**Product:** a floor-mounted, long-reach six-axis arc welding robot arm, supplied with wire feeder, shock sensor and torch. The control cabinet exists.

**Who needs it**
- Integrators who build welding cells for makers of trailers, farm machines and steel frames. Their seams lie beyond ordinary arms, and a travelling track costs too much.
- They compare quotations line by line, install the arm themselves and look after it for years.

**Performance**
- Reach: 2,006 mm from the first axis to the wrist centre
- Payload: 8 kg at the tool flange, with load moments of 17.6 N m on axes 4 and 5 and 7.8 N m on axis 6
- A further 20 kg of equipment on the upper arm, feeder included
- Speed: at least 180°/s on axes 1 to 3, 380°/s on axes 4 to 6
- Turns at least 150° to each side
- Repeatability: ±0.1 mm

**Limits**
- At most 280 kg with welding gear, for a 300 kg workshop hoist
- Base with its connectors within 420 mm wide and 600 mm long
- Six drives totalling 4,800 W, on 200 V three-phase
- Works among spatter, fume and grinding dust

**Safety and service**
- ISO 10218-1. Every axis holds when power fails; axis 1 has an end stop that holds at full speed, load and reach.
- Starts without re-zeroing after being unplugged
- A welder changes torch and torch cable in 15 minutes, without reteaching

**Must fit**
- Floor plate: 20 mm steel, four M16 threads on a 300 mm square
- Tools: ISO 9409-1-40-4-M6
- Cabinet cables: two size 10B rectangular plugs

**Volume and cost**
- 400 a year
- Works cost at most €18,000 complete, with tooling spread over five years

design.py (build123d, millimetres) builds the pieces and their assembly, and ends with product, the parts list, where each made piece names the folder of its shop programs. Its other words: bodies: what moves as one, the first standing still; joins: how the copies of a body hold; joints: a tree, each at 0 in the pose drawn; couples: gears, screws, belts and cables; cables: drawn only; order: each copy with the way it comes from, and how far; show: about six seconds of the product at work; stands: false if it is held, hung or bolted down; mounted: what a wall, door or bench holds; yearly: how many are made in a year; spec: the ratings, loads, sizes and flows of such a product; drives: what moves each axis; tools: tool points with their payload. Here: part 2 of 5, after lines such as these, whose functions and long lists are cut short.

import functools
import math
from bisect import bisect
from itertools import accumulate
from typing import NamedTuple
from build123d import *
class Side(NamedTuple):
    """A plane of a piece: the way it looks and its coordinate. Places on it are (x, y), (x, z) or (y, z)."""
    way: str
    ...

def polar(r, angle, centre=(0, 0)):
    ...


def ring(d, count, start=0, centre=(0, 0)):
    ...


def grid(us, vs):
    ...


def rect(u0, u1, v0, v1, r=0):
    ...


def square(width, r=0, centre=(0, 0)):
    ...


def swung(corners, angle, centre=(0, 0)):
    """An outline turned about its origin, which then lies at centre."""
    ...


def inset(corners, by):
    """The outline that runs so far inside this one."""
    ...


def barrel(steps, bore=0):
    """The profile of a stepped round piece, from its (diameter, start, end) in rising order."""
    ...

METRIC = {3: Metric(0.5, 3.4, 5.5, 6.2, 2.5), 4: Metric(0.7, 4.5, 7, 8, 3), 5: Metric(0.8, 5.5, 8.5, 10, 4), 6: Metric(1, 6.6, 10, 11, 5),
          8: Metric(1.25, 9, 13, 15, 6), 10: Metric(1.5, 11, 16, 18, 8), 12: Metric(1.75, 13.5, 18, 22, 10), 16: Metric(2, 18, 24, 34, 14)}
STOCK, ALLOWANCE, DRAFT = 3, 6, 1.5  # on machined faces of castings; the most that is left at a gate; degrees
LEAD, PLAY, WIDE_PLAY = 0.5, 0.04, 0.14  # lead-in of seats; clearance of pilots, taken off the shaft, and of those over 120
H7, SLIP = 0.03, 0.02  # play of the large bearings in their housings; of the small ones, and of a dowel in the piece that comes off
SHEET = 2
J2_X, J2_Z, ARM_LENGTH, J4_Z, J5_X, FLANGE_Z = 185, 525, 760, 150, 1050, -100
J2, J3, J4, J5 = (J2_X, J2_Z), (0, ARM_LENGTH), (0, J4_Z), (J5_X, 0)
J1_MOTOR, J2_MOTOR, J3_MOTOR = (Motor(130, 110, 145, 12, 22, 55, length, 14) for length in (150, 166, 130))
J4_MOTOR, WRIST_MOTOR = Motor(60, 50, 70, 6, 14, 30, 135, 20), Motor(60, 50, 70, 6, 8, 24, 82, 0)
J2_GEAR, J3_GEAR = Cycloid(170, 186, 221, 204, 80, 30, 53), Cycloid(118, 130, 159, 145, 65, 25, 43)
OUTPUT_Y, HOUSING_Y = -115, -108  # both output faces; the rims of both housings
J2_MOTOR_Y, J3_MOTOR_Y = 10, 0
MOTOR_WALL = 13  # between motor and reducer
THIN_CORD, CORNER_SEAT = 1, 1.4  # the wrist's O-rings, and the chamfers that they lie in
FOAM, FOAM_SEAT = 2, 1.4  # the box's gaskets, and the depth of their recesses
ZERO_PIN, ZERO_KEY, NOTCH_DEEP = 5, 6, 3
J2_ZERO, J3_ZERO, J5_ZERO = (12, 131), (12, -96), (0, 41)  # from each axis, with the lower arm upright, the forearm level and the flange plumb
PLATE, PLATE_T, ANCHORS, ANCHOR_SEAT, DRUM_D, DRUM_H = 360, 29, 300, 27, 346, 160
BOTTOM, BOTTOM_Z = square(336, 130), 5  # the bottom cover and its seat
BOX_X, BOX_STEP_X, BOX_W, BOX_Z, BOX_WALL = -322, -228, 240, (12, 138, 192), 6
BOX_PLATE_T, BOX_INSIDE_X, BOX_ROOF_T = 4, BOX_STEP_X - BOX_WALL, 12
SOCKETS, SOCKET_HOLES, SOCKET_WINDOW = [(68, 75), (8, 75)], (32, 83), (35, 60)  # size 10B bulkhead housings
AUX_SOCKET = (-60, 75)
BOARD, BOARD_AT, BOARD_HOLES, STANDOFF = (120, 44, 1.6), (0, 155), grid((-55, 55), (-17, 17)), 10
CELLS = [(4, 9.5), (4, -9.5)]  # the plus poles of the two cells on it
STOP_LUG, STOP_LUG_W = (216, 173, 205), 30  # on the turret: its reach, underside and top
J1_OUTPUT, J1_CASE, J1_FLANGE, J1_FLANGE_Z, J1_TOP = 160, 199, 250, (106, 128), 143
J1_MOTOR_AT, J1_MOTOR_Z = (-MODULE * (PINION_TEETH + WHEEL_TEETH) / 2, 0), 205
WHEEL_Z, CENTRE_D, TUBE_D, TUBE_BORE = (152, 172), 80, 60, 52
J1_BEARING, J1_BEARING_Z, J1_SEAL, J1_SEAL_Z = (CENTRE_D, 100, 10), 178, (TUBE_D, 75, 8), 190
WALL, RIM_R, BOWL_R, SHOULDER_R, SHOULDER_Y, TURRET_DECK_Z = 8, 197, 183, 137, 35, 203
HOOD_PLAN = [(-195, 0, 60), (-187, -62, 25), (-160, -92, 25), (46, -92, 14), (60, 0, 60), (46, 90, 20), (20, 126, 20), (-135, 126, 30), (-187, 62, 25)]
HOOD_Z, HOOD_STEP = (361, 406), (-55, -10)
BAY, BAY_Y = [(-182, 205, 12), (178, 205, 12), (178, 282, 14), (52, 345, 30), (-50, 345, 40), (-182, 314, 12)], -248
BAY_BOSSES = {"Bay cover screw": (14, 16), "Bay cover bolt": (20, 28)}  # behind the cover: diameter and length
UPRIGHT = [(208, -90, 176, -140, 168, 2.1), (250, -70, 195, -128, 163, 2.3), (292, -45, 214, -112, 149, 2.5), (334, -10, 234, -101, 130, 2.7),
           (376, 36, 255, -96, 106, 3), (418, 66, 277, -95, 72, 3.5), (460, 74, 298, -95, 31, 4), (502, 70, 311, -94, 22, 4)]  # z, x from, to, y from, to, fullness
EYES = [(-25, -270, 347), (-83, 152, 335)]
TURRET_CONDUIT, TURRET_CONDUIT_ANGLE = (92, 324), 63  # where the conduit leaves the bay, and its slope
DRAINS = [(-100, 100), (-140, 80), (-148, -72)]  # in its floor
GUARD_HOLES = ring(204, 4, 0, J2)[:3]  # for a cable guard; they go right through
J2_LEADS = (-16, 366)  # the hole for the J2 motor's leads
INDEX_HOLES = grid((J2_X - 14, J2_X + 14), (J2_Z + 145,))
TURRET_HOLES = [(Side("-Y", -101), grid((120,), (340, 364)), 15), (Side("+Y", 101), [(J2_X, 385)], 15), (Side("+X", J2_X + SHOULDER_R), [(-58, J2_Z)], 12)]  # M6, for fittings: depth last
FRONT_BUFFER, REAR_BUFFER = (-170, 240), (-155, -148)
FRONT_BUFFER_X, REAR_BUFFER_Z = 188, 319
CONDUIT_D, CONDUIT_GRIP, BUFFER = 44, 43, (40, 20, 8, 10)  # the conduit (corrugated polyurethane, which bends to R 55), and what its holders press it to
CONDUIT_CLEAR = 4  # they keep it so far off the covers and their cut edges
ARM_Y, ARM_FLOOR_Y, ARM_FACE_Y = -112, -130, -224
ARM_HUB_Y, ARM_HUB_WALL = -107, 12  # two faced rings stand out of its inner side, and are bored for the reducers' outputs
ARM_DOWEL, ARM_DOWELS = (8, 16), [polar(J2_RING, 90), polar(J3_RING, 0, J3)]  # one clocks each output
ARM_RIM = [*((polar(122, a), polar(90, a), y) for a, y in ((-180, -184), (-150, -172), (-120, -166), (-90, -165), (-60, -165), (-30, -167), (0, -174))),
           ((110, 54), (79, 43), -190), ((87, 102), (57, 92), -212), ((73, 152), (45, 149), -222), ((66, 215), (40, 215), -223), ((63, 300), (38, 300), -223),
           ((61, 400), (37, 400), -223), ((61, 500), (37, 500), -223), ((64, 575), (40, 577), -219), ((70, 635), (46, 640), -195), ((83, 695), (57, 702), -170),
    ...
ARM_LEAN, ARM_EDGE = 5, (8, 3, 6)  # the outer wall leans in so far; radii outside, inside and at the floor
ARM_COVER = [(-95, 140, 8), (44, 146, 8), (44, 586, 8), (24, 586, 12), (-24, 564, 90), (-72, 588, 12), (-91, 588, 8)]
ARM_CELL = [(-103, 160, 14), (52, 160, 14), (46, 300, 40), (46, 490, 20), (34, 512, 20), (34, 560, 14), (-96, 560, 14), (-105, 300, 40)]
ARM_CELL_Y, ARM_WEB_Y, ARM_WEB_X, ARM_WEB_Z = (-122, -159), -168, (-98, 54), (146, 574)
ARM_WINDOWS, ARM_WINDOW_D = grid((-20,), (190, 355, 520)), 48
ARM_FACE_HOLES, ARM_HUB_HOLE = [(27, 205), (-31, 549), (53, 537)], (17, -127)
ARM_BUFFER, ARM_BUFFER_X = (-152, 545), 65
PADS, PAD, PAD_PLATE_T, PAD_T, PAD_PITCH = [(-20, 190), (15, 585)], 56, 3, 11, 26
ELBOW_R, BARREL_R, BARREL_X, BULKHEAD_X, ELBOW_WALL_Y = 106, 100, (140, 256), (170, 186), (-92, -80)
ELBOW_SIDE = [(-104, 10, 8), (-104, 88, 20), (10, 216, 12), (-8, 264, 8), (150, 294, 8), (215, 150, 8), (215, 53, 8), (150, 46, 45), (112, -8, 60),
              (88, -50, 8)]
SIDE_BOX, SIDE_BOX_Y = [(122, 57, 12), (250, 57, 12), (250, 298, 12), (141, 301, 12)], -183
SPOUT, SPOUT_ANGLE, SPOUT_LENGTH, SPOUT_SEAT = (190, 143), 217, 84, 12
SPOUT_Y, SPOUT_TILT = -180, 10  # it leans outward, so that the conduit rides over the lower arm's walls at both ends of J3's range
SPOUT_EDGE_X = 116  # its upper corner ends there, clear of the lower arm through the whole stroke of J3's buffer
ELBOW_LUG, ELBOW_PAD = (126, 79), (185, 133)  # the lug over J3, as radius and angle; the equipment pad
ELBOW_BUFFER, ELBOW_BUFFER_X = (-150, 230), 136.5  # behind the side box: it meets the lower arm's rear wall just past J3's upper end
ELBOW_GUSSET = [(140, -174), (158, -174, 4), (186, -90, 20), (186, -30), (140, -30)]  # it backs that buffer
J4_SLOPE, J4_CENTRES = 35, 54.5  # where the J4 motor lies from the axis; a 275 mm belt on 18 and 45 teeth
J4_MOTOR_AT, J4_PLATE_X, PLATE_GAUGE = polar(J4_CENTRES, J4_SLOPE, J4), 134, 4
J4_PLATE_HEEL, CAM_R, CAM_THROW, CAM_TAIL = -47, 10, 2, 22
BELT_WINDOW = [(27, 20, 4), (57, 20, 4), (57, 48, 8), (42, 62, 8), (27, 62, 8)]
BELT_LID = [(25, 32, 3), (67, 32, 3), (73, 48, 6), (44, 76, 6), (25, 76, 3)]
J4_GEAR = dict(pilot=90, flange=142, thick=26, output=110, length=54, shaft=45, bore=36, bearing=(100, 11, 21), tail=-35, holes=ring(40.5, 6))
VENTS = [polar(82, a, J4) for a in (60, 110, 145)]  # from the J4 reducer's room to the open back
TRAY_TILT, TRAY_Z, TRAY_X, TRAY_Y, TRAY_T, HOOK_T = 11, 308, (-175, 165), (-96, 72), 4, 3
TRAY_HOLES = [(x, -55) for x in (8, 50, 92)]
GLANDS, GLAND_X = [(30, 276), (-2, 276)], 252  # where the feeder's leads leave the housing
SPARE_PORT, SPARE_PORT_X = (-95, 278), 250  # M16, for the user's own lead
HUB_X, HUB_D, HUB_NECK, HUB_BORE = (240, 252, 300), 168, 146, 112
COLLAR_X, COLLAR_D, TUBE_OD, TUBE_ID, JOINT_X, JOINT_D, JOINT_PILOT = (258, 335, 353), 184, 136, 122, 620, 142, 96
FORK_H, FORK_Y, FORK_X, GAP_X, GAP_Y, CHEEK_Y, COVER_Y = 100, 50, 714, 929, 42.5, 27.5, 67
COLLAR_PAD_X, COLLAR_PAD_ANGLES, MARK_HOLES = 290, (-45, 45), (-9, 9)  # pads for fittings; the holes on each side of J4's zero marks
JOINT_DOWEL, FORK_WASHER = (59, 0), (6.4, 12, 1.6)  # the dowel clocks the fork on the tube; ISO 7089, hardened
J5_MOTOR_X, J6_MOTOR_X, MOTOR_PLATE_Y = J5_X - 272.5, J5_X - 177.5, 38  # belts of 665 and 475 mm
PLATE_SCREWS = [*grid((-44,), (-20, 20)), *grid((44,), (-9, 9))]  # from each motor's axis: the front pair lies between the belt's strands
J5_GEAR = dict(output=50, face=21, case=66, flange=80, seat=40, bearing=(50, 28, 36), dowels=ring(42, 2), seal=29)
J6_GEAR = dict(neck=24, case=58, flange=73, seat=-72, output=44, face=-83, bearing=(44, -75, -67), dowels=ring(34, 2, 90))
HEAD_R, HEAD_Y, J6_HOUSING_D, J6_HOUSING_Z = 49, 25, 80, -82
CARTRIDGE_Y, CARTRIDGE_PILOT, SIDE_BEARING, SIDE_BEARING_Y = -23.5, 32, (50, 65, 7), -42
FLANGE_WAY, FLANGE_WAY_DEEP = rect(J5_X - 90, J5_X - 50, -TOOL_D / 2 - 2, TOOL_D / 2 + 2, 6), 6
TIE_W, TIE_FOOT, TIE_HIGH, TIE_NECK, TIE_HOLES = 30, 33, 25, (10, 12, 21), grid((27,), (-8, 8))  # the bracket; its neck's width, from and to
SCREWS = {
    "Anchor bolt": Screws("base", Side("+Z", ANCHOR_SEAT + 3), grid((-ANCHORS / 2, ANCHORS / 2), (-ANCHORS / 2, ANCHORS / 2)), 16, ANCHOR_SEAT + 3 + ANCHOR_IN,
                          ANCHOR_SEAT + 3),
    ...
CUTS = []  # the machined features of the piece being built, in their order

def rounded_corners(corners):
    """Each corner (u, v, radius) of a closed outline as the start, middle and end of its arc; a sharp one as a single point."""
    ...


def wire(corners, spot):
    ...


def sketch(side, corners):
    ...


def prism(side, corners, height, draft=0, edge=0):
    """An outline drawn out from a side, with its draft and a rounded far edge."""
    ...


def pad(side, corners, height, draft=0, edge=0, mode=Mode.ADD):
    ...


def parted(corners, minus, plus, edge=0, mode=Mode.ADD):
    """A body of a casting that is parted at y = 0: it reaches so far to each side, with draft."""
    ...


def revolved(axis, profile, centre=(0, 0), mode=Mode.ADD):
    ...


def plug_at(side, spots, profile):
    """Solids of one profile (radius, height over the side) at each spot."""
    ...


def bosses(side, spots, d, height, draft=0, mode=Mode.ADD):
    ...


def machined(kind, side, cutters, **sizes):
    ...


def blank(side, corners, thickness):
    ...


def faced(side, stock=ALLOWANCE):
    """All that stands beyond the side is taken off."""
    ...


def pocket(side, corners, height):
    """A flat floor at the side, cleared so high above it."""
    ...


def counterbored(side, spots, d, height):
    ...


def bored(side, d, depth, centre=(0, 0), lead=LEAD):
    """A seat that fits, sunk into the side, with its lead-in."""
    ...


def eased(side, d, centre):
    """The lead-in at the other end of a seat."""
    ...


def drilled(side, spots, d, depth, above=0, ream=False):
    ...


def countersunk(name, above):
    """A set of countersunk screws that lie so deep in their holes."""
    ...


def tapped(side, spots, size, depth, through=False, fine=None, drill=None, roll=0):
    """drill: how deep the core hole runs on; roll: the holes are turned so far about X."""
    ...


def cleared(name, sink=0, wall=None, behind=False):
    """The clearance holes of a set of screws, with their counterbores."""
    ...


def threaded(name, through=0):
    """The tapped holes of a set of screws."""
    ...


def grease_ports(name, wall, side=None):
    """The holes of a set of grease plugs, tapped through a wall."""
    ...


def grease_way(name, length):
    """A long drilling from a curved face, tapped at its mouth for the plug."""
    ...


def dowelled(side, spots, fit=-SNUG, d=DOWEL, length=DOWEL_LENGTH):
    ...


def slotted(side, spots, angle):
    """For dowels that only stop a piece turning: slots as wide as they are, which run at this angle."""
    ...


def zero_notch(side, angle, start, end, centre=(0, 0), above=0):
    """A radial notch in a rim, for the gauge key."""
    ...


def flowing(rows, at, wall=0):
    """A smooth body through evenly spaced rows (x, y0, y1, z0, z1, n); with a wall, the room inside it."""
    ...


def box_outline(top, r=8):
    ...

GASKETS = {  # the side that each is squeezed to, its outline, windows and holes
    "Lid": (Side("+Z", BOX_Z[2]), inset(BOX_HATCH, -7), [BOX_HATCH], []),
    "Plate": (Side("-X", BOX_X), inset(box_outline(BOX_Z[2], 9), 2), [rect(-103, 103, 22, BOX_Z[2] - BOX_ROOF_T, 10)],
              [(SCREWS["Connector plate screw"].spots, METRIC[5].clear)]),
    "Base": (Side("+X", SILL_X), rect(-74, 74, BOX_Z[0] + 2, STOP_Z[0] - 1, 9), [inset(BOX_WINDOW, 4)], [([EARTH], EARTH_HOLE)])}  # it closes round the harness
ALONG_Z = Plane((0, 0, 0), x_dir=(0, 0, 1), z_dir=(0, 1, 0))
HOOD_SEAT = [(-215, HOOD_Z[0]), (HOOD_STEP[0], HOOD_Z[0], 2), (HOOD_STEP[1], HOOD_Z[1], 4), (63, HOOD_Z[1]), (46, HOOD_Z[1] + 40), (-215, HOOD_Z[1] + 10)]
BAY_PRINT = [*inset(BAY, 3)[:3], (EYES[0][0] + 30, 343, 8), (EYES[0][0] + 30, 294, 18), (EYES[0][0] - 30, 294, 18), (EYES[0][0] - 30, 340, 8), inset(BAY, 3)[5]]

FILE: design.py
@functools.cache
def turret_skin():
    seat = J1_FLANGE_Z[1] - STOCK
    with BuildPart() as skin:
        revolved("Z", [(0, seat - 3), (100, seat - 3), (129, seat, 2), (131, 159, 8), (181, 165, 2), (184, 172, 2), (RIM_R, 176, 3), (RIM_R, 200, 3),
                       (BOWL_R, 213, 8), (BOWL_R - 5, 292, 30), (110, 330), (0, 330)])
        revolved("Z", [(0, J1_TOP - 9), (39, J1_TOP - 7, 6), (41, 170), (0, 170)], J1_MOTOR_AT)  # round the pinion
        add(flowing(UPRIGHT, ALONG_Z))
        pad(Side("+Z", 195), HOOD_PLAN, HOOD_Z[1] - 195 + 2)
        pad(Side("-Y", 0), inset(BAY, -5), -BAY_Y + STOCK, 1.1)
        revolved("Y", [(0, HOUSING_Y - STOCK), (SHOULDER_R - 3, HOUSING_Y - STOCK), (SHOULDER_R, 0), (SHOULDER_R - 1, 14, 10), (114, SHOULDER_Y, 8),
                       (0, SHOULDER_Y)], J2)
        pad(Side("-Y", 0), rect(J2_X - 22, J2_X + 22, J2_Z + 120, J2_Z + SHOULDER_R + 16, 5), -HOUSING_Y + STOCK, 1.1)  # index pad
        pad(Side("+Y", 0), rect(J2_X - 22, J2_X + 22, J2_Z + 100, J2_Z + SHOULDER_R + 16, 14), 12, 45)
        parted(rect(BOWL_R, *STOP_LUG, 4), STOP_LUG_W / 2, STOP_LUG_W / 2, 2)
        (x, y, z), (left_x, left_y, left_z) = EYES
        pad(Side("-Y", 0), rect(x - 25, x + 25, z - 46, z + 6, 16), -y + 21, 1.1, 10)
        pad(Side("+Y", 0), rect(left_x - 24, left_x + 24, 270, left_z + 4, 16), left_y + 21, 1.1, 10)
        pad(Side("-Y", 0), rect(150, FRONT_BUFFER_X + 3.2, FRONT_BUFFER[1] - 27, FRONT_BUFFER[1] + 27, 10), -FRONT_BUFFER[0] + 24, 1.1, 5)
        pad(Side("+Y", J2_MOTOR_Y + STOCK), square(162, 22, J2), 130, -2, mode=Mode.SUBTRACT)
    return skin.part


@functools.cache
def turret_core():
    deck, (x, y) = TURRET_DECK_Z, J1_MOTOR_AT
    with BuildPart() as core:
        revolved("Z", [(0, deck), (92, deck, 10), (112, 171, 10), (BOWL_R - WALL, 177, 8), (BOWL_R - 5 - WALL, 287, 22), (108, 330 - WALL), (0, 330 - WALL)])
        add(flowing(UPRIGHT[:-1], ALONG_Z, WALL))
        pad(Side("+Z", 216), inset(HOOD_PLAN, WALL), HOOD_Z[1] - 216 + 4)
        pad(Side("-Y", -60), inset(BAY, WALL - 4), -BAY_Y - 60 + STOCK, 1.1)
        revolved("Y", [(0, -120), (SHOULDER_R - 3, -120), (SHOULDER_R - 3, 5, 8), (0, 5)], J2, Mode.SUBTRACT)
        pad(Side("+Y", -40), rect(0, 2 * J2_X, J2_Z - 81 - WALL, J2_Z), 160, mode=Mode.SUBTRACT)
        pad(Side("+Z", 165), square(124, 12, (x, y)), J1_MOTOR_Z + STOCK - 165, mode=Mode.SUBTRACT)
        for name, (d, long) in BAY_BOSSES.items():
            bosses(Side("-Y", BAY_Y + long), SCREWS[name].spots, d, long + 36, mode=Mode.SUBTRACT)
        for name in ("Hood rear screw", "Hood front screw"):
            bosses(SCREWS[name].foot.up(-24), SCREWS[name].spots, 15, 30, mode=Mode.SUBTRACT)
        for (ex, ey, ez), reach in zip(EYES, (20, 0)):
            bosses(Side("+Z", ez - 44), [(ex, ey)], 40 + reach, 50, mode=Mode.SUBTRACT)
        for d, deep in ((BUFFER[0] + 10, WALL), (14, 20)):  # under the rear buffer's seat, and round its thread
            bosses(Side("+Z", REAR_BUFFER_Z - deep), [REAR_BUFFER], d, deep + WALL, mode=Mode.SUBTRACT)
        bosses(Side("+X", FRONT_BUFFER_X - 24), [FRONT_BUFFER], 30, 30, mode=Mode.SUBTRACT)
        pad(Side("-Y", BAY_Y - STOCK), BAY_PRINT, 28, 5)
        pad(Side("+Y", -100), HOOD_SEAT, 234)
        # the J1 gear case
        revolved("Z", [(0, 90), (92, 90), (J1_CASE / 2 - STOCK, 122), (J1_CASE / 2 - STOCK, J1_TOP + 3), (84, J1_TOP + 5, 2), (84, WHEEL_Z[1] + 3, 4),
                       (47, WHEEL_Z[1] + 3), (47, 185), (33, 185), (33, deck + 9), (0, deck + 9)])
        revolved("Z", [(0, J1_TOP + 1), (32, J1_TOP + 1, 4), (32, 196), (52, 196), (52, J1_MOTOR_Z + 9), (0, J1_MOTOR_Z + 9)], (x, y))
    return core.part


def reducer_room(gear, rim, motor_y, back):
    """The cored room of a cycloidal reducer and its motor's shaft, with a print at each end."""
    seat = OUTPUT_Y + gear.far - STOCK
    return [(0, -140), (rim - 3, -140), (rim, HOUSING_Y - STOCK), (rim, seat, 5), (gear.case / 2 - STOCK, seat), (gear.case / 2 - STOCK, seat + 25),
            (back, seat + 25, 5), (back, motor_y - MOTOR_WALL, 5), (52, motor_y - MOTOR_WALL), (52, motor_y + STOCK), (49, motor_y + 30), (0, motor_y + 30)]


def motor_bosses(motor_y, centre=(0, 0)):
    """They keep the holes of the motor's screws out of the grease."""
    for angle in range(45, 360, 90):
        pad(Side("-Y", motor_y - MOTOR_WALL + 1), swung(rect(62, 100, -10, 10, 9), angle, centre), 11, mode=Mode.SUBTRACT)


@functools.cache
def shoulder_core():
    with BuildPart() as core:
        revolved("Y", reducer_room(J2_GEAR, SHOULDER_R - 13, J2_MOTOR_Y, SHOULDER_R - 12), J2)
        motor_bosses(J2_MOTOR_Y, J2)
        for angle in (0, 90, 180):  # ribs round the holes for a cable guard
            pad(Side("+Y", OUTPUT_Y + J2_GEAR.far + 20), swung(rect(J2_GEAR.case / 2 + 1, SHOULDER_R, -9, 9, 6), angle, J2), 50, mode=Mode.SUBTRACT)
    return core.part


def reducer_seat(gear, centre, motor_y, wide):
    seat = Side("-Y", OUTPUT_Y + gear.far)
    counterbored(seat, [centre], wide, STOCK + 1)
    bored(seat, gear.case, 24, centre, 1)
    bored(Side("-Y", motor_y - MOTOR_WALL), J2_MOTOR.spigot, MOTOR_WALL + 4, centre)


def make_turret():
    (x, _, z), motor = EYES[0], Side("+Z", J1_MOTOR_Z)
    with BuildPart() as turret:
        add(turret_skin())
        add([turret_core(), shoulder_core()], mode=Mode.SUBTRACT)
        # J1: reducer, centre gear bearing and seal in one line
        faced(Side("-Z", J1_FLANGE_Z[1]))
        bored(Side("-Z", J1_FLANGE_Z[1]), J1_CASE, J1_TOP + 3 - J1_FLANGE_Z[1], lead=1)
        bored(Side("-Z", WHEEL_Z[1] + 3), J1_BEARING[1] + H7, J1_BEARING_Z + J1_BEARING[2] - WHEEL_Z[1] - 3)  # the ring slides in, with retaining compound
        counterbored(Side("-Z", J1_SEAL_Z), [(0, 0)], 93, 2.5)
        bored(Side("-Z", J1_SEAL_Z), J1_SEAL[1], J1_SEAL[2])
        threaded("J1 case screw")
        grease_ports("J1 grease plug", TURRET_DECK_Z - WHEEL_Z[1] - 3, Side("-Z", WHEEL_Z[1] + 3))
        pocket(motor, square(125, 12, J1_MOTOR_AT), STOCK + 1)
        bored(motor, J1_MOTOR.spigot, 6, J1_MOTOR_AT)
        threaded("J1 motor screw")
        threaded("Turret tie screw")
        threaded("Hood rear screw")
        threaded("Hood front screw")
        # J2
        counterbored(Side("-Y", HOUSING_Y), [J2], 2 * SHOULDER_R + 30, STOCK + 1)
        reducer_seat(J2_GEAR, J2, J2_MOTOR_Y, 230)
        threaded("J2 case screw")
        pocket(Side("+Y", J2_MOTOR_Y), square(158, 20, J2), STOCK + 1)
        eased(Side("+Y", J2_MOTOR_Y), J2_MOTOR.spigot, J2)
        threaded("J2 motor screw")
        grease_ports("J2 grease plug", MOTOR_WALL)
        drilled(Side("+Y", SHOULDER_Y), GUARD_HOLES, 8, SHOULDER_Y - OUTPUT_Y - J2_GEAR.far + STOCK + 1)
        drilled(Side("-Z", 150), DRAINS, 7, 35)
        zero_notch(Side("-Z", DRUM_H + 5), 0, DRUM_D / 2 - 18, RIM_R - 8, above=4)
        dowelled(Side("-Y", HOUSING_Y), swung([J2_ZERO], 0, J2), 0, ZERO_PIN, 18)
        tapped(Side("-Y", HOUSING_Y), INDEX_HOLES, 5, 10)
        for side, spots, depth in TURRET_HOLES:
            tapped(side, spots, 6, depth)
        drilled(Side("+Y", HOOD_PLAN[6][1]), [J2_LEADS], 24, WALL + 3, above=1)
        # cable bay
        pocket(Side("-Y", BAY_Y), [(-205, 180, 10), (200, 180, 10), (200, 370, 10), (x + 24, 370, 10), (x + 24, z - 45, 12), (x - 24, z - 45, 12),
                                   (x - 24, 370, 10), (-205, 370, 10)], STOCK + 1)
        notch = CONDUIT_CLEAR + CONDUIT_D + 3
        pocket(Side("-Y", BAY_Y + notch), swung(rect(-28, 18, -CONDUIT_D / 2 - 2, CONDUIT_D / 2 + 2, 11), TURRET_CONDUIT_ANGLE, TURRET_CONDUIT), notch)
        threaded("Bay cover screw")
        threaded("Bay cover bolt")
        # lifting eyes and buffers
        for ex, ey, ez in EYES:
            counterbored(Side("+Z", ez), [(ex, ey)], 34, 5)
            tapped(Side("+Z", ez), [(ex, ey)], 12, 24)
        counterbored(Side("+Z", REAR_BUFFER_Z), [REAR_BUFFER], BUFFER[0] + 2, 12)
        tapped(Side("+Z", REAR_BUFFER_Z), [REAR_BUFFER], 8, 13)
        tapped(Side("+X", FRONT_BUFFER_X), [FRONT_BUFFER], 8, 13)
    return turret.part


# ---------------------------------------------------------------- lower arm

def rim_line(outer, inner, crown):
    """Points across the lower arm's wall, stretch by stretch: up its outside, over the crown and down to the floor of the channel."""
    a, b = Vector(outer[0], 0, outer[1]), Vector(inner[0], 0, inner[1])
    width, (big, small, foot), start, floor = (b - a).length, ARM_EDGE, ARM_Y, ARM_FLOOR_Y - 2
    top = width - 0.035 * (floor - crown)
    first, *arcs = rounded_corners([(0, start), (ARM_LEAN, crown, big), (top, crown, small), (width, floor, foot), (width + 60, floor),
                                    (width + 60, start)])[:4]
    stretches = [s for before, arc in zip([first, *arcs], arcs) for s in ([before[-1], arc[0]], arc)]
    return [[a + (b - a) * (u / width) + Vector(0, y, 0) for u, y in stretch] for stretch in stretches]


ARM_HUBS = ((J2_GEAR.output, (0, 0)), (J3_GEAR.output, J3))


@functools.cache
def arm_skin():
    parting = Side("-Y", ARM_Y)
    run = [0, *accumulate(math.dist(a[0], b[0]) for a, b in zip(ARM_RIM, [*ARM_RIM[1:], ARM_RIM[0]]))]
    bands = [[Wire([Edge.make_spline(list(points), periodic=True, parameters=run)]) for points in zip(*stretch)]
             for stretch in zip(*(rim_line(*station) for station in ARM_RIM))]
    with BuildPart() as skin:
        add(Solid(Shell([Face(bands[0][0]), *(f for band in bands for f in Shell.make_loft(band).faces()), Face(bands[-1][-1])])))
        add([prism(parting.up(10), rect(x - 12 - 9 * (x < 0), x + 12 + 9 * (x > 0), z - 12, z + 12, 6), ARM_Y - ARM_FACE_Y - 10 + STOCK, 1.5)
             for x, z in SCREWS["Arm cover screw"].spots])  # their pads run into the walls
        (low, high), root = ARM_WEB_Z, ARM_FLOOR_Y + 2
        pad(Side("+X", ARM_WEB_X[0]), [(root, low), (ARM_WEB_Y, low + 4, 6), (ARM_WEB_Y, high - 4, 6), (root, high)], ARM_WEB_X[1] - ARM_WEB_X[0])
        pad(parting, [(44, 190, 6), (89, 281, 8), (44, 296, 6)], 81, 1.5, 3)  # meets the turret's front buffer
        pad(parting, rect(45, ARM_BUFFER_X + STOCK + 1, ARM_BUFFER[1] - 24, ARM_BUFFER[1] + 24, 6), 63, 1.5, 3)
        for bore, centre in ARM_HUBS:
            inner, outer = bore / 2 - STOCK, bore / 2 + ARM_HUB_WALL
            revolved("Y", [(inner - 0.5, ARM_Y - 1), (outer + 1, ARM_Y - 1), (outer, ARM_HUB_Y + STOCK), (inner, ARM_HUB_Y + STOCK)], centre)
    return skin.part


@functools.cache
def arm_core():
    floor, roof = ARM_CELL_Y
    with BuildPart() as core:
        pad(Side("-Y", floor), ARM_CELL, floor - roof, DRAFT)
        fillet(core.edges().group_by(Axis.Y)[0] + core.edges().group_by(Axis.Y)[-1], 4)
        bosses(Side("-Y", roof + 1), ARM_WINDOWS, ARM_WINDOW_D, roof - ARM_WEB_Y + 36, 3)
    return core.part


def make_lower_arm():
    inner, floor = Side("+Y", ARM_Y), Side("-Y", ARM_FLOOR_Y)
    with BuildPart() as arm:
        add(arm_skin())
        add(arm_core(), mode=Mode.SUBTRACT)
        for bore, centre in ARM_HUBS:
            counterbored(Side("+Y", ARM_HUB_Y), [centre], bore + 2 * ARM_HUB_WALL + 8, STOCK + 1)
            bored(Side("+Y", ARM_HUB_Y), bore, ARM_HUB_Y - OUTPUT_Y, centre, 1)
        dowelled(Side("+Y", OUTPUT_Y), ARM_DOWELS, SLIP, *ARM_DOWEL)
        cleared("J2 ring screw", wall=20, behind=True)
        cleared("J3 ring screw", wall=20, behind=True)
        grease_ports("Arm grease plug", OUTPUT_Y - ARM_FLOOR_Y + 2, Side("+Y", OUTPUT_Y))
        threaded("Pad screw", through=ARM_Y - ARM_FLOOR_Y + 2)
        drilled(inner, [J2_ZERO, *swung([J3_ZERO], 0, J3)], ZERO_PIN, ARM_Y - ARM_FLOOR_Y + 4, ream=True)
        tapped(inner, ARM_FACE_HOLES, 8, ARM_Y - ARM_CELL_Y[0], through=True)
        tapped(Side("-Z", -122), [ARM_HUB_HOLE], 6, 14)
        faced(Side("-Y", ARM_FACE_Y))
        counterbored(floor, [(0, 0)], 164, 4)
        counterbored(floor, [J3], 116, 4)
        threaded("Arm cover screw")
        pocket(Side("-Y", ARM_BUFFER[0] + BUFFER[0] / 2 + 2), rect(ARM_BUFFER_X, ARM_BUFFER_X + 26, ARM_BUFFER[1] - 40, ARM_BUFFER[1] + 40, 11), 46)
        tapped(Side("+X", ARM_BUFFER_X), [ARM_BUFFER], 8, 13)
    return arm.part


# ---------------------------------------------------------------- elbow housing

ELBOW_LEFT = [(0, [(-104, 10, 8), (-104, 104, 8), (20, 170, 8), (215, 170, 8), (215, 53, 8), (150, 46, 45), (112, -8, 60), (88, -50, 8)]),
              (28, [(-101, 40, 8), (-101, 103, 8), (20, 169, 8), (214, 169, 8), (214, 58, 8), (149, 48, 45), (112, -3, 60), (96, -28, 8)]),
              (58, [(-88, 66, 8), (-88, 102, 8), (20, 168, 8), (213, 168, 8), (213, 72, 8), (146, 58, 40), (120, 20, 40), (108, 5, 6)]),
              (84, [(-45, 82, 8), (-45, 101, 8), (20, 167, 8), (212, 167, 8), (212, 104, 8), (148, 88, 30), (126, 66, 20), (112, 60, 5)])]  # the motor side, level by level in y


@functools.cache
def elbow_skin():
    front = BARREL_X[1] + STOCK
    with BuildPart() as skin:
        revolved("Y", [(0, HOUSING_Y - STOCK), (ELBOW_R - 3, HOUSING_Y - STOCK), (ELBOW_R, 0), (ELBOW_R - 0.5, 8, 3), (0, 8)])
        pad(Side("-Y", 0), ELBOW_SIDE, -ELBOW_WALL_Y[0], 1.1, 4)
        add(Solid.make_loft([wire(corners, Side("+Y", y).spot) for y, corners in ELBOW_LEFT]))
        revolved("X", [(0, -25), (70, -5, 20), (BARREL_R - 3, 20, 30), (BARREL_R, 150), (BARREL_R, front - 18, 3), (BARREL_R + 4, front - 14, 2),
                       (BARREL_R + 4, front), (84, front + 3), (0, front + 3)], J4)
        pad(Side("-Y", 0), inset(SIDE_BOX, -3.5), -SIDE_BOX_Y + STOCK, 1.1)
        pad(Side("+Y", 0), [(134, 200, 10), (253.5, 200, 10), *inset(SIDE_BOX, -3.5)[2:]], 54, 2, 8)
        pad(Side("+Y", 0), swung(rect(-22, 22, -13, 13, 7), 0, ELBOW_PAD), BARREL_R + 4, 1.5, 2)
        pad(Side("-Y", ELBOW_WALL_Y[1] - 4), swung(rect(ELBOW_R - 10, ELBOW_LUG[0] + 11, -12, 12, 11), ELBOW_LUG[1]), ELBOW_WALL_Y[1] - 4 - HOUSING_Y - 1, 3, 2)
        pad(Side("+Y", J3_MOTOR_Y + STOCK), [(-150, -150, 5), (60, -150, 5), (170, -20, 5), (170, 24, 5), (117, 24, 5), (116, 80, 40), (-150, 80, 5)], 120, -2,
            mode=Mode.SUBTRACT)
    return skin.part


J4_PLATE_BOSSES = SCREWS["J4 plate screw"].spots + SCREWS["J4 cam screw"].spots

@functools.cache
def elbow_core():
    (rear, front), (near, far) = BARREL_X, BULKHEAD_X
    with BuildPart() as core:
        # the open back, where the J4 motor lies
        revolved("X", [(0, 0), (BARREL_R - 14, 0), (BARREL_R - 10, rear), (0, rear)], J4)
        pad(Side("+Z", 0), rect(-50, 200, -120, 120), 99, mode=Mode.SUBTRACT)
        for pit in ([(0, 110, 4), (0, 101, 4), (101, 101, 88), (101, -2, 4), (rear, 54, 10), (rear, 110, 4)],
                    [(-96, 120, 4), (-96, 38, 4), (-72, 73, 60), (-20, 102, 4), (-20, 120, 4)]):
            pad(Side("-Y", -6), pit, -ELBOW_WALL_Y[1] - 6)  # ahead of the J3 reducer and behind it
        pad(Side("-Y", 0), [(-135, 100, 4), (rear, 100, 8), (rear, 330, 4), (-135, 330, 4)], -ELBOW_WALL_Y[1], 1.1)
        pad(Side("+Y", 0), [(-135, 100, 4), (0, 100, 18), (18, 148, 18), (92, 158, 45), (rear, 206, 30), (rear, 330, 4), (-135, 330, 4)], BARREL_R + 8, 1.1)
        bosses(Side("-X", rear + 2), J4_PLATE_BOSSES, 14, rear + 2 - J4_PLATE_X + 2, mode=Mode.SUBTRACT)
        # belt room and J4 reducer room
        r = BARREL_R - 10
        revolved("X", [(0, rear - 2), (42, rear - 2), (42, rear + 10), (r, rear + 10, 6), (r, near, 6), (42, near), (42, far + STOCK), (r, far + STOCK, 6),
                       (r, front + STOCK), (r - 4, front + 32), (0, front + 32)], J4)
        belt_way = [(0, -45, 4), (J4_CENTRES + 23, -18, 18), (J4_CENTRES + 23, 18, 18), (0, 45, 4)]  # 5 clear of the belt's back
        for opening in (belt_way, BELT_WINDOW):
            pad(Side("+X", rear - 2), swung(opening, J4_SLOPE, J4), 14)
    return core.part


@functools.cache
def side_box_core():
    with BuildPart() as core:
        pad(Side("+Y", SIDE_BOX_Y - STOCK), inset(SIDE_BOX, 8), -SIDE_BOX_Y + STOCK + 44, edge=3)
        revolved("X", [(0, 100), (BARREL_R, 100), (BARREL_R, 270), (0, 270)], J4, Mode.SUBTRACT)
        pad(Side("+Z", 30), [(100, -88), (152, -88), (152, -68, 4), (270, -68), (270, 52), (100, 52)], J4_Z - 30, mode=Mode.SUBTRACT)  # under the barrel
        bosses(Side("+Y", SIDE_BOX_Y - STOCK), SCREWS["Elbow cover screw"].spots, 13, 26, mode=Mode.SUBTRACT)
        bosses(Side("+X", ELBOW_BUFFER_X), [ELBOW_BUFFER], BUFFER[0] + 6, 14, 5, Mode.SUBTRACT)
        pad(Side("+Z", ELBOW_BUFFER[1] - 10), ELBOW_GUSSET, 20, mode=Mode.SUBTRACT)
        pad(Side("-Y", SIDE_BOX_Y - STOCK), inset(SIDE_BOX, 4), 26, 5)
        bosses(Side("+X", 136.5), [(-56, 264)], 40, 18)  # cable way to the open back
    return core.part


@functools.cache
def elbow_reducer_core():
    with BuildPart() as core:
        revolved("Y", reducer_room(J3_GEAR, ELBOW_R - 15, J3_MOTOR_Y, ELBOW_R - 16))
        motor_bosses(J3_MOTOR_Y)
    return core.part


def make_elbow_housing():
    bulkhead = Side("+X", BULKHEAD_X[1])
    with BuildPart() as elbow:
        add(elbow_skin())
        add([elbow_core(), side_box_core(), elbow_reducer_core()], mode=Mode.SUBTRACT)
        faced(Side("-Y", SIDE_BOX_Y))
        counterbored(Side("-Y", HOUSING_Y), [(0, 0)], 2 * ELBOW_R + 2, STOCK + 1)
        reducer_seat(J3_GEAR, (0, 0), J3_MOTOR_Y, 168)
        pocket(Side("-Y", SIDE_BOX_Y + SPOUT_SEAT), swung(rect(45, SPOUT_LENGTH + 25, -CONDUIT_GRIP / 2, CONDUIT_GRIP / 2, 8), SPOUT_ANGLE, SPOUT), SPOUT_SEAT)  # the cover presses the conduit into it
        threaded("J3 case screw")
        dowelled(Side("-Y", HOUSING_Y), [J3_ZERO], 0, ZERO_PIN, 18)
        tapped(Side("-Y", HOUSING_Y + 1), [polar(*ELBOW_LUG)], 6, 12)
        threaded("Elbow cover screw")
        threaded("Tray screw", through=ELBOW_WALL_Y[1] - ELBOW_WALL_Y[0])
        pocket(Side("+Y", J3_MOTOR_Y), square(140, 20), STOCK + 1)
        eased(Side("+Y", J3_MOTOR_Y), J3_MOTOR.spigot, (0, 0))
        threaded("J3 motor screw")
        grease_ports("J3 grease plug", MOTOR_WALL + STOCK)
        faced(Side("+X", BARREL_X[1]))
        zero_notch(Side("+X", BARREL_X[1]), 0, BARREL_R - 16, BARREL_R + 10, J4)
        tapped(Side("+Y", BARREL_R + 4), [(BARREL_X[1] - 7, J4_Z + z) for z in MARK_HOLES], 4, 7)
        tapped(Side("+Y", BARREL_R + 4), swung(grid((-11, 11), (0,)), 0, ELBOW_PAD), 6, 9)
        counterbored(Side("+X", GLAND_X), GLANDS, 22, 3)
        tapped(Side("+X", GLAND_X), GLANDS, 12, 10, through=True, fine=1.5)
        counterbored(Side("+X", SPARE_PORT_X), [SPARE_PORT], 22, 3)
        tapped(Side("+X", SPARE_PORT_X), [SPARE_PORT], 16, 8, through=True, fine=1.5)
        counterbored(bulkhead, [J4], J4_GEAR["flange"] + 6, STOCK + 1)
        bored(bulkhead, J4_GEAR["pilot"], BULKHEAD_X[1] - BULKHEAD_X[0] + 1, J4)
        threaded("J4 case screw", through=BULKHEAD_X[1] - BULKHEAD_X[0])
        drilled(bulkhead.up(STOCK), VENTS, 7, BULKHEAD_X[1] + STOCK - BARREL_X[0] + 1)
        counterbored(Side("-X", J4_PLATE_X), J4_PLATE_BOSSES, 19, 3)
        threaded("J4 plate screw")
        threaded("J4 cam screw")
        threaded("J4 lid screw", through=10)
        counterbored(Side("-X", ELBOW_BUFFER_X), [ELBOW_BUFFER], BUFFER[0] + 2, 5)
        tapped(Side("-X", ELBOW_BUFFER_X), [ELBOW_BUFFER], 8, 13)
    return elbow.part


COVER_HUMP = [(155, 80, 20), (230, 80, 20), (230, 278, 20), (162, 280, 20)]


SPOUT_AT = Pos(SPOUT[0], SPOUT_Y, SPOUT[1]) * Rot(0, -SPOUT_ANGLE, 0) * Rot(0, 0, -SPOUT_TILT)  # x runs along the conduit, out of the mouth


def spout(half, high, length):
    """The hood that takes the conduit into the elbow cover: so wide on each side of the conduit's axis, and so high over it."""
    arch = [(30, -half - 2), (-high, -half, half - 1), (-high, half, half - 1), (30, half + 2)]
    hood = prism(Side("+X", -half + 4), arch, length + half - 4)
    hood = hood.fillet(half - 4, hood.faces().sort_by(Axis.X)[0].edges().sort_by(Axis.Y)[:-1])
    return hood.moved(SPOUT_AT)


@functools.cache
def elbow_cover_skin():
    face = Side("-Y", SIDE_BOX_Y + 2)
    with BuildPart() as skin:
        pad(face, SIDE_BOX, 7, 2, 1.5)
        pad(face, COVER_HUMP, 22, 12, 6)
        add(spout(CONDUIT_D / 2 + 6, CONDUIT_GRIP / 2 + 5, SPOUT_LENGTH))
        pad(face.up(40).back, rect(0, SPOUT_EDGE_X, 0, SPOUT[1]), 45, DRAFT, mode=Mode.SUBTRACT)
        pad(face.back, square(800), 60, mode=Mode.SUBTRACT)
    return skin.part


@functools.cache
def elbow_cover_core():
    face = Side("-Y", SIDE_BOX_Y + 2)
    with BuildPart() as core:
        add(spout(CONDUIT_D / 2 + 1, CONDUIT_GRIP / 2, SPOUT_LENGTH + 20))
        pad(face.back, square(800), 60, mode=Mode.SUBTRACT)
        pad(face, inset(COVER_HUMP, 4.5), 17.5, 12, 3)
        pad(face.back, inset(COVER_HUMP, 4.5), 14, 5)
    return core.part


def make_elbow_cover():
    with BuildPart() as cover:
        add(elbow_cover_skin())
        add(elbow_cover_core(), mode=Mode.SUBTRACT)
        faced(Side("+Y", SIDE_BOX_Y), 2)
        cleared("Elbow cover screw", behind=True)
    return cover.part


# ---------------------------------------------------------------- forearm

@functools.cache
def tube_skin():
    start, cone, neck = COLLAR_X
    r, rim = COLLAR_D / 2, JOINT_D / 2
    with BuildPart() as skin:
        revolved("X", [(0, start - 4), (84, start - 4), (r + 3, start - 2.5), (r + 3, start + 17, 2), (r, start + 20, 2), (r, cone, 6), (TUBE_OD / 2, neck, 10),
                       (TUBE_OD / 2, JOINT_X - 22, 10), (rim, JOINT_X - 14, 4), (rim, JOINT_X + 2.5), (44, JOINT_X + 6), (0, JOINT_X + 6)])
        parted(rect(start + 1, start + 20, -r - 20, -r + 8, 4), 14, 14, 2)  # index lug
        parted(rect(start + 2, start + 22, -20, 20, 4), r + 6, r + 6, 2)  # zero marks
        add([Rot(angle, 0, 0) * prism(Side("+Z", r - 4), swung(rect(-21, 21, -18, 18, 10), 0, (COLLAR_PAD_X, 0)), 7, 48) for angle in COLLAR_PAD_ANGLES])
    return skin.part


@functools.cache
def tube_core():
    start, pilot = COLLAR_X[0], JOINT_PILOT / 2 - STOCK
    with BuildPart() as core:
        revolved("X", [(0, start - 36), (78, start - 32), (HUB_D / 2 - 2, start - 4), (HUB_D / 2 - 2, HUB_X[2] - STOCK, 2), (TUBE_ID / 2, HUB_X[2] - STOCK, 2),
                       (TUBE_ID / 2, JOINT_X - 34, 10), (pilot, JOINT_X - 19, 4), (pilot, JOINT_X + 6), (pilot - 3, JOINT_X + 36), (0, JOINT_X + 39)])
    return core.part


def make_forearm_tube():
    rear = Side("-X", COLLAR_X[0])
    with BuildPart() as tube:
        add(tube_skin())
        add(tube_core(), mode=Mode.SUBTRACT)
        faced(rear)
        bored(rear, HUB_D, HUB_X[2] - COLLAR_X[0], lead=1)
        cleared("Collar screw", behind=True)
        zero_notch(rear, 0, HUB_D / 2 + 3, COLLAR_D / 2 + 12)
        tapped(Side("+Y", COLLAR_D / 2 + 6), [(COLLAR_X[0] + 9, z) for z in MARK_HOLES], 4, 7)
        for angle in COLLAR_PAD_ANGLES:
            tapped(Side("+Z", COLLAR_D / 2 + 3), [(COLLAR_PAD_X, 0)], 5, 7, roll=angle)
        faced(Side("+X", JOINT_X))
        bored(Side("+X", JOINT_X), JOINT_PILOT, 6)
        threaded("Fork screw")
        dowelled(Side("+X", JOINT_X), [JOINT_DOWEL])
        countersunk("Collar screw", 15)
    return tube.part


def fork_outline(start, r):
    return [(start, -r, 10), (J5_X + r, -r, r - 0.01), (J5_X + r, r, r - 0.01), (start, r, 10)]


def motor_window(x):
    return rect(x - 37, x + 37, -43, 43, 16)


@functools.cache
def fork_skin():
    rim = JOINT_D / 2
    with BuildPart() as skin:
        revolved("X", [(0, JOINT_X - 9), (41, JOINT_X - 9), (rim, JOINT_X - 6), (rim, JOINT_X + 22, 8), (53, JOINT_X + 64, 30), (51, JOINT_X + 84),
                       (0, JOINT_X + 84)])
        add(flowing([(x, -z, z, -y, y, n) for x, z, y,
                     n in ((676, 50, 50, 2), (692, 51, 49, 2.5), (708, 50.6, 48.5, 3.6), (724, 50.2, 48.5, 5.5), (740, 49, 47, 6))],
                     Plane((0, 0, 0), x_dir=(1, 0, 0), z_dir=(0, 1, 0))))
        parted(fork_outline(FORK_X, FORK_H / 2 + 1), FORK_Y + STOCK, FORK_Y + STOCK, 6)
    return skin.part


@functools.cache
def fork_core():
    with BuildPart() as core:
        revolved("X", [(0, JOINT_X - 42), (37, JOINT_X - 39), (40, JOINT_X - 9), (42, FORK_X - 4, 10), (26, FORK_X + 6), (0, FORK_X + 6)])
        pad(Side("+X", JOINT_X - 8), rect(26, 50, -15, 15, 5), 20, mode=Mode.SUBTRACT)  # lug for the tie bracket
        pad(Side("+Y", -27), rect(FORK_X - 6, GAP_X - 16, -41, 41, 8), 54, edge=4)
        for x in (J5_MOTOR_X, J6_MOTOR_X):
            parted(motor_window(x), FORK_Y + 24, FORK_Y + 24)
    return core.part


@functools.cache
def fork_gap_core():
    with BuildPart() as core:
        parted([(GAP_X - 22, -80, 4), (J5_X + 80, -80, 4), (J5_X + 80, 80, 4), (GAP_X - 22, 80, 4), (GAP_X - 6, 52, 20), (GAP_X + 2, 30, 20),
                (GAP_X + 2, -30, 20), (GAP_X - 6, -52, 20)], GAP_Y, GAP_Y, 3)
        for way in ("+Y", "-Y"):
            bosses(Side(way, 0).up(CHEEK_Y), [J5], 2 * HEAD_R - 2, 20, mode=Mode.SUBTRACT)
            bosses(Side(way, 0).up(CHEEK_Y - 1), [J5], 54, FORK_Y - CHEEK_Y + 20, 1.5)
    return core.part


def make_wrist_fork():
    left, right, joint = Side("+Y", FORK_Y), Side("-Y", -FORK_Y), Side("-X", JOINT_X)
    with BuildPart() as fork:
        add(fork_skin())
        add([fork_core(), fork_gap_core()], mode=Mode.SUBTRACT)
        for side, hand, axis, x in ((left, "Left", "J5", J5_MOTOR_X), (right, "Right", "J6", J6_MOTOR_X)):
            pocket(side, rect(FORK_X - 25, J5_X + 75, -75, 75, 12), STOCK + 1)
            pocket(side.up(MOTOR_PLATE_Y - FORK_Y), rect(x - 53, x + 53, -32, 32, 6), FORK_Y - MOTOR_PLATE_Y)
            threaded(f"{hand} cover screw", through=FORK_Y - GAP_Y + 0.5)
            threaded(f"{axis} plate screw")
        counterbored(Side("+Y", J5_GEAR["seat"]), [J5], J5_GEAR["flange"] + 0.6, FORK_Y - J5_GEAR["seat"])
        bored(Side("+Y", J5_GEAR["seat"]), J5_GEAR["case"], J5_GEAR["seat"] - CHEEK_Y + 1, J5)
        threaded("J5 case screw")
        bored(right, SIDE_BEARING[1] + H7, FORK_Y - CHEEK_Y + 1, J5)  # no shoulder: the ring slides to where the J5 reducer's bearing holds the wrist
        drilled(right, swung([J5_ZERO], 0, J5), ZERO_PIN, FORK_Y - CHEEK_Y + 1.5, ream=True)
        faced(joint.up(5))
        spigot(joint, JOINT_PILOT - PLAY, JOINT_D + 6, 5)
        cleared("Fork screw", behind=True)
        threaded("Fork tie screw")
        dowelled(joint, [JOINT_DOWEL], SLIP)
        seat, washer = SCREWS["Fork screw"].side.at - FORK_WASHER[2], FORK_WASHER[1] / 2 + 0.3
        for y, z in SCREWS["Fork screw"].spots:  # scallops for the screws' heads
            out, across, axis = (y, z, "Y") if abs(y) > abs(z) else (z, y, "Z")
            pocket(Side("+-"[out < 0] + axis, 0).up(abs(out) - washer), rect(seat, seat + 54, across - washer - 3.2, across + washer + 3.2, 3.2), 23)
        for way in ("+Z", "-Z"):
            pocket(Side(way, 0).up(FORK_H / 2 - FLANGE_WAY_DEEP), FLANGE_WAY, FLANGE_WAY_DEEP + STOCK)
    return fork.part


def spigot(side, d, wide, height):
    """The side is cut back so that a pilot stands out of it, with its lead-in."""
    profile = [(d / 2, 0), (wide / 2, 0), (wide / 2, height), (d / 2 - LEAD, height), (d / 2, height - LEAD)]
    machined("spigot", side, plug_at(side, [(0, 0)], profile), spots=[(0, 0)], d=d, wide=wide, height=height, lead=LEAD)


COVER_DOME = [(742, -35, 16), (J5_X + 39, -35, 34.9), (J5_X + 39, 35, 34.9), (742, 35, 16)]
COVER_ROOF, BELT_ROOM = 3, 23  # the roof is milled to this thickness, so far to each side, over the pulleys and the J5 motor's cap


@functools.cache
def fork_cover_skin():
    face = Side("+Y", FORK_Y - 2)
    with BuildPart() as skin:
        pad(face, [(FORK_X + 8, -46, 9), (J5_X + 49, -46, 45.9), (J5_X + 49, 46, 45.9), (FORK_X + 8, 46, 9)], 6, 2, 1)
        pad(face.up(5), COVER_DOME, COVER_Y - FORK_Y - 3, 28, 4)
    return skin.part


@functools.cache
def fork_cover_core():
    face = Side("+Y", FORK_Y - 2)
    with BuildPart() as core:
        pad(face, inset(COVER_DOME, 1.4), COVER_Y - COVER_ROOF - 1.5 - face.at, 28, 2)
        pad(face.back, inset(COVER_DOME, 1.4), 14, 5)
    return core.part


def make_fork_cover():
    with BuildPart() as cover:
        add(fork_cover_skin())
        add(fork_cover_core(), mode=Mode.SUBTRACT)
        faced(Side("-Y", FORK_Y), 2)
        pocket(Side("-Y", COVER_Y - COVER_ROOF), rect(J5_MOTOR_X - BELT_ROOM - 1.5, J5_X + BELT_ROOM, -BELT_ROOM, BELT_ROOM, BELT_ROOM - 0.1), 4)
        cleared("Left cover screw", behind=True)
    return cover.part


@functools.cache
def wrist_skin():
    r = J6_HOUSING_D / 2
    with BuildPart() as skin:
        parted([(-HEAD_R, HEAD_R, HEAD_R - 0.01), (-HEAD_R, -22, 40), (-r + 3, -60, 5), (r - 3, -60, 5), (HEAD_R, -22, 40), (HEAD_R, HEAD_R, HEAD_R - 0.01)],
               HEAD_Y, HEAD_Y, 3)
        revolved("Z", [(0, J6_HOUSING_Z - 5.5), (r, J6_HOUSING_Z - 1.6), (r, -53, 3), (20, -49), (0, -49)])
    return skin.part


def make_wrist_body():
    left, right, end = Side("+Y", J5_GEAR["face"] + 2), Side("-Y", CARTRIDGE_Y), Side("-Z", J6_GEAR["seat"])
    with BuildPart() as body:
        add(wrist_skin())
        counterbored(left, [(0, 0)], J5_GEAR["case"] + 3, 3)
        bored(left, J5_GEAR["output"], 2)
        slotted(left.up(-2), J5_GEAR["dowels"], 0)
        counterbored(right, [(0, 0)], 57, 2)
        bored(right, CARTRIDGE_PILOT, SCREWS["J5 output screw"].side.at - CARTRIDGE_Y, lead=CORNER_SEAT)
        dowelled(Side("-Y", -HEAD_Y), [J5_ZERO], 0, ZERO_PIN, 18)
        cleared("J5 output screw")
        threaded("Cartridge screw")
        faced(Side("-Z", J6_HOUSING_Z))
        counterbored(end, [(0, 0)], J6_GEAR["flange"] + 0.6, J6_GEAR["seat"] - J6_HOUSING_Z)
        bored(end, J6_GEAR["case"], 14, lead=CORNER_SEAT)
        counterbored(Side("-Z", -6), [(0, 0)], J6_GEAR["neck"] + 0.6, 52)
        threaded("J6 case screw")
        zero_notch(Side("-Z", J6_HOUSING_Z), 180, J6_HOUSING_D / 2 - 9, J6_HOUSING_D / 2 + 6)
        grease_way("Wrist grease plug", HEAD_R - 10)
        grease_way("Wrist drain plug", HEAD_R - 10)
    return body.part


# ---------------------------------------------------------------- sheet covers, plates and brackets

TOP, FLAT = Side("+Z", 0), Side("-Z", 0)


def laser_cut(side, windows=(), holes=(), slots=()):
    """Through cuts of a flat piece: outlines, round holes as (places, diameter), and slots as (place, width, play, angle)."""
    windows = [*windows, *(swung(rect(-play - w / 2, play + w / 2, -w / 2, w / 2, w / 2), angle, at) for at, w, play, angle in slots)]
    cutters = [prism(side.up(-10), w, 20) for w in windows] + [c for spots, d in holes for c in plug_at(side, spots, barrel([(d, -10, 10)]))]
    machined("laser", side, cutters, windows=windows, holes=holes)


def passes(*names):
    return [(SCREWS[n].spots, METRIC[SCREWS[n].size].clear) for n in names]


def make_connector_plate():
    inside = Side("-X", BOX_X)
    with BuildPart() as plate:
        blank(inside, box_outline(BOX_Z[2]), BOX_PLATE_T)
        laser_cut(inside, [rect(y - SOCKET_WINDOW[0] / 2, y + SOCKET_WINDOW[0] / 2, z - SOCKET_WINDOW[1] / 2, z + SOCKET_WINDOW[1] / 2, 3) for y, z in SOCKETS],
                  [*passes("Connector plate screw"), ([AUX_SOCKET], 20.4)])
        threaded("Socket screw", through=BOX_PLATE_T)
        drilled(inside.up(BOX_PLATE_T), SCREWS["Board screw"].spots, 4.2, BOX_PLATE_T + 0.5)
    return plate.part


def make_bottom_cover():
    seat = Side("-Z", BOTTOM_Z)
    with BuildPart() as cover:
        blank(seat, BOTTOM, SHEET)
        laser_cut(seat, holes=passes("Bottom cover screw"))
    return cover.part


def make_box_lid():
    top = Side("+Z", BOX_Z[2])
    with BuildPart() as lid:
        blank(top, rect(BOX_X, BOX_STEP_X - 2, 4 - BOX_W / 2, BOX_W / 2 - 4, 5), SHEET)
        laser_cut(top, holes=passes("Box lid screw"))
    return lid.part


def make_gasket(name):  # closed-cell EPDM, self-adhesive
    side, outline, windows, holes = GASKETS[name]
    with BuildPart() as gasket:
        blank(side.up(-FOAM_SEAT), outline, FOAM)
        laser_cut(side, windows, holes)
    return gasket.part


def make_lid_gasket():
    return make_gasket("Lid")


def make_plate_gasket():
    return make_gasket("Plate")


def make_base_gasket():
    return make_gasket("Base")


def make_bay_cover():
    face, (x, _, z) = Side("-Y", BAY_Y), EYES[0]
    with BuildPart() as cover:
        blank(face, [*BAY[:4], (x + 26, z - 2, 3), (x + 26, z - 47, 14), (x - 26, z - 47, 14), (x - 26, z - 2.2, 3), BAY[5]], SHEET)
        laser_cut(face, holes=passes("Bay cover screw", "Bay cover bolt", "Bay holder screw"))
    return cover.part


def make_arm_cover():
    face = Side("-Y", ARM_FACE_Y)
    with BuildPart() as cover:
        blank(face, ARM_COVER, SHEET)
        laser_cut(face, holes=passes("Arm cover screw", "Arm holder screw"))
    return cover.part


HOOD_BEND, HOOD_LIP = 2, (-199, 325, 52)  # inside radius; the lip's x, lower edge and half width
HOOD_LINE = [HOOD_LIP[:2], (HOOD_LIP[0], HOOD_Z[0]), (HOOD_STEP[0], HOOD_Z[0]), (HOOD_STEP[1], HOOD_Z[1]), (42, HOOD_Z[1])]  # its underside
HOOD_EDGE = [(-210, -HOOD_LIP[2]), (-187, -HOOD_LIP[2]), (-158, -92, 14), (42, -92, 6), (42, 96, 6), (20, 126, 10), (-138, 126, 20), (-187, HOOD_LIP[2]),
             (-210, HOOD_LIP[2])]


def folded(line, t, radius):
    """The section of a sheet of thickness t that lies to the left of a line, with that inside radius at each bend."""
    left, right = [], []
    for k, p in enumerate(line):
        a = (Vector(*p) - Vector(*line[k - 1])).normalized() if k else None
        b = (Vector(*line[k + 1]) - Vector(*p)).normalized() if k + 1 < len(line) else None
        bend = a is not None and b is not None
        a, b = (b if a is None else a), (a if b is None else b)
        q, inward = Vector(*p) + Vector(-a.Y - b.Y, a.X + b.X) * (t / (1 + a.dot(b))), a.cross(b).Z > 0
        right.append((*p, bend * (radius + t * inward)))
        left.append((q.X, q.Y, bend * (radius + t * (not inward))))
    return right + left[::-1]


def make_turret_hood():
    with BuildPart() as hood:
        extrude(sketch(Side("+Y", -150), folded(HOOD_LINE, SHEET, HOOD_BEND)), 300, dir=(0, 1, 0))
        extrude(sketch(Side("+Z", 300), HOOD_EDGE), 150, dir=(0, 0, 1), mode=Mode.INTERSECT)
        for name in ("Hood rear screw", "Hood front screw"):
            bosses(SCREWS[name].side.up(-5), SCREWS[name].spots, METRIC[5].clear, 10, mode=Mode.SUBTRACT)
    return hood.part


TRAY_BEND, TRAY_LEGS, TRAY_FLANGE, TRAY_TAIL = 8, (68, 34), (-14, 118), -46  # right and left flange; the right one's ends; the right edge at the rear
TRAY_CLIP_HOLES, TRAY_CLIP_D = [(114 - 73 * k, -24) for k in range(4)], 5.5  # in the left flange, for hose clips
TRAY_LINE = [(TRAY_Y[0] + TRAY_T, -TRAY_LEGS[0]), (TRAY_Y[0] + TRAY_T, -TRAY_T), (TRAY_Y[1] - TRAY_T, -TRAY_T), (TRAY_Y[1] - TRAY_T, -TRAY_LEGS[1])]  # its inside


def make_feeder_tray():
    (rear, front), (right, left) = TRAY_X, TRAY_Y
    with BuildPart() as tray:
        extrude(sketch(Side("+X", rear), folded(TRAY_LINE, TRAY_T, TRAY_BEND)), front - rear, dir=(1, 0, 0))
        extrude(sketch(Side("+Z", -80), tray_plan(right - 5, left + 5)), 90, dir=(0, 0, 1), mode=Mode.INTERSECT)
        bosses(Side("+Y", right - 2), TRAY_HOLES, METRIC[6].clear, 8, mode=Mode.SUBTRACT)
        bosses(Side("-Y", left + 2), TRAY_CLIP_HOLES, TRAY_CLIP_D, 8, mode=Mode.SUBTRACT)
        bosses(Side("+Z", -5), SCREWS["Feeder screw"].spots + SCREWS["Hook screw"].spots, METRIC[6].clear, 8, mode=Mode.SUBTRACT)
    return tray.part


def tray_plan(right, left):
    (rear, front), (start, end), edge = TRAY_X, TRAY_FLANGE, TRAY_Y[0] + TRAY_T + TRAY_BEND + 5
    return [(rear, left), (rear, TRAY_TAIL, 10), (start, edge, 3), (start, right), (end, right), (end, edge, 3), (front, edge, 10), (front, left)]


HOOK_X, HOOK_Y, HOOK_R, HOOK_ANGLE, HOOK_TAIL = (-95, -196), (-46, 22), 28, 150, 30
HOOK_TIE_Y, HOOK_TIE_ALONG = (HOOK_Y[0] + 10, HOOK_Y[1] - 10), 14  # holes for cable ties, so far from both ends of the curve


def make_cable_hook():
    top, centre = -TRAY_T, (HOOK_X[1], -TRAY_T - HOOK_T - HOOK_R)
    with BuildPart() as hook:
        with BuildSketch(Plane.XZ.offset(-HOOK_Y[1])):
            with BuildLine():
                for r in (HOOK_R, HOOK_R + HOOK_T):
                    end = polar(r, 90 + HOOK_ANGLE, centre)
                    Line((HOOK_X[0], centre[1] + r), (HOOK_X[1], centre[1] + r))
                    CenterArc(centre, r, 90, HOOK_ANGLE)
                    Line(end, polar(HOOK_TAIL, 180 + HOOK_ANGLE, end))
                Line((HOOK_X[0], top), (HOOK_X[0], top - HOOK_T))
                Line(*(polar(HOOK_TAIL, 180 + HOOK_ANGLE, polar(r, 90 + HOOK_ANGLE, centre)) for r in (HOOK_R, HOOK_R + HOOK_T)))
            make_face()
        extrude(amount=HOOK_Y[1] - HOOK_Y[0])
        bosses(Side("+Z", top - 5), SCREWS["Hook screw"].spots, METRIC[6].clear, 8, mode=Mode.SUBTRACT)
        for angle, along in ((0, HOOK_TIE_ALONG), (HOOK_ANGLE, -HOOK_TIE_ALONG)):
            ties = plug_at(Side("+Z", HOOK_R), grid((along,), HOOK_TIE_Y), barrel([(TRAY_CLIP_D, -1, HOOK_T + 1)]))
            add([Pos(centre[0], 0, centre[1]) * Rot(0, -angle, 0) * hole for hole in ties], mode=Mode.SUBTRACT)
    return hook.part


def make_j4_motor_plate():
    face = Side("-X", J4_PLATE_X)
    with BuildPart() as plate:
        blank(face, swung([(J4_PLATE_HEEL, 53, 8), (J4_PLATE_HEEL, -16, 8), (-28, -35, 8), (38, -57, 8), (58, -55, 8), (84, -29, 6), (84, 31, 6),
                           (24, 31, 2), (24, 72, 6), (4, 73, 8)], J4_SLOPE, J4), PLATE_GAUGE)
        laser_cut(face, holes=[([J4], 40), ([J4_MOTOR_AT], J4_MOTOR.spigot + 0.2)],
                  slots=[(s, METRIC[5].clear, 2, J4_SLOPE) for s in SCREWS["J4 plate screw"].spots])
        threaded("J4 motor screw", through=PLATE_GAUGE)
        threaded("Elbow tie screw", through=PLATE_GAUGE)
    return plate.part


def make_j4_tension_cam():
    face, centre = Side("-X", J4_PLATE_X), polar(J4_PLATE_HEEL - CAM_R, J4_SLOPE, J4)
    half = [(CAM_R, CAM_R, CAM_R - 0.01), (-2, CAM_R, CAM_R), (-CAM_TAIL, 3, 2.5)]
    with BuildPart() as cam:
        blank(face, swung(half + [(u, -v, r) for u, v, r in half[::-1]], J4_SLOPE, centre), PLATE_GAUGE)
        laser_cut(face, holes=passes("J4 cam screw"))
    return cam.part


def make_j4_belt_lid():
    wall = Side("-X", BARREL_X[0])
    with BuildPart() as lid:
        blank(wall, swung(BELT_LID, J4_SLOPE, J4), SHEET)
        laser_cut(wall, holes=passes("J4 lid screw"))
    return lid.part


def make_wrist_motor_plate():
    with BuildPart() as plate:
        blank(TOP, rect(-51.5, 51.5, -31, 31, 6), PLATE_GAUGE)
        laser_cut(TOP, holes=[([(0, 0)], WRIST_MOTOR.spigot + 0.2)],
                  slots=[(s, METRIC[4].clear, 1.2, 0) for s in PLATE_SCREWS])
        tapped(FLAT, ring(WRIST_MOTOR.holes, 4, 45), 4, PLATE_GAUGE, through=True)
    return plate.part


TIE_LINE = [(0, TIE_HIGH), (0, 0), (TIE_FOOT, 0)]  # the side of the leads, and the underside


def make_tie_bracket():
    neck, low, high = TIE_NECK
    with BuildPart() as bracket:
        extrude(sketch(Side("+Y", -TIE_W / 2), folded(TIE_LINE, SHEET, SHEET)), TIE_W, dir=(0, 1, 0))
        for hand in (-1, 1):
            pad(Side("+X", -1), [(hand * neck / 2, low, 1), (hand * TIE_W, low), (hand * TIE_W, high), (hand * neck / 2, high, 1)], SHEET + 2,
                mode=Mode.SUBTRACT)
        bosses(TOP, TIE_HOLES, METRIC[4].clear, SHEET, mode=Mode.SUBTRACT)
    return bracket.part


PAD_HOLES = grid((-PAD_PITCH / 2, PAD_PITCH / 2), (0,))


def make_pad_plate():
    with BuildPart() as plate:
        blank(TOP, square(PAD, 14), PAD_PLATE_T)
        laser_cut(TOP, holes=[(PAD_HOLES, METRIC[6].clear)])
    return plate.part


def make_battery_board():  # lacquered after test
    with BuildPart() as board:
        extrude(sketch(TOP, rect(-BOARD[0] / 2, BOARD[0] / 2, -BOARD[1] / 2, BOARD[1] / 2)), BOARD[2], dir=(0, 0, 1))
        bosses(TOP, BOARD_HOLES, 3.2, BOARD[2], mode=Mode.SUBTRACT)
        bosses(TOP, [(x + dx, y + dy) for x, y in CELLS for dx, dy in ((-2.75, -6), (-49.25, 6))], 2.64, BOARD[2], mode=Mode.SUBTRACT)  # the cell holders' pegs
    return board.part


# ---------------------------------------------------------------- milled and moulded pieces

def profiled(side, corners, thickness):
    """A piece that is milled round its outline, from the side down."""
    CUTS.append(dict(kind="profile", side=side, corners=corners, thickness=thickness))
    extrude(sketch(side, corners), thickness, dir=-side.normal)
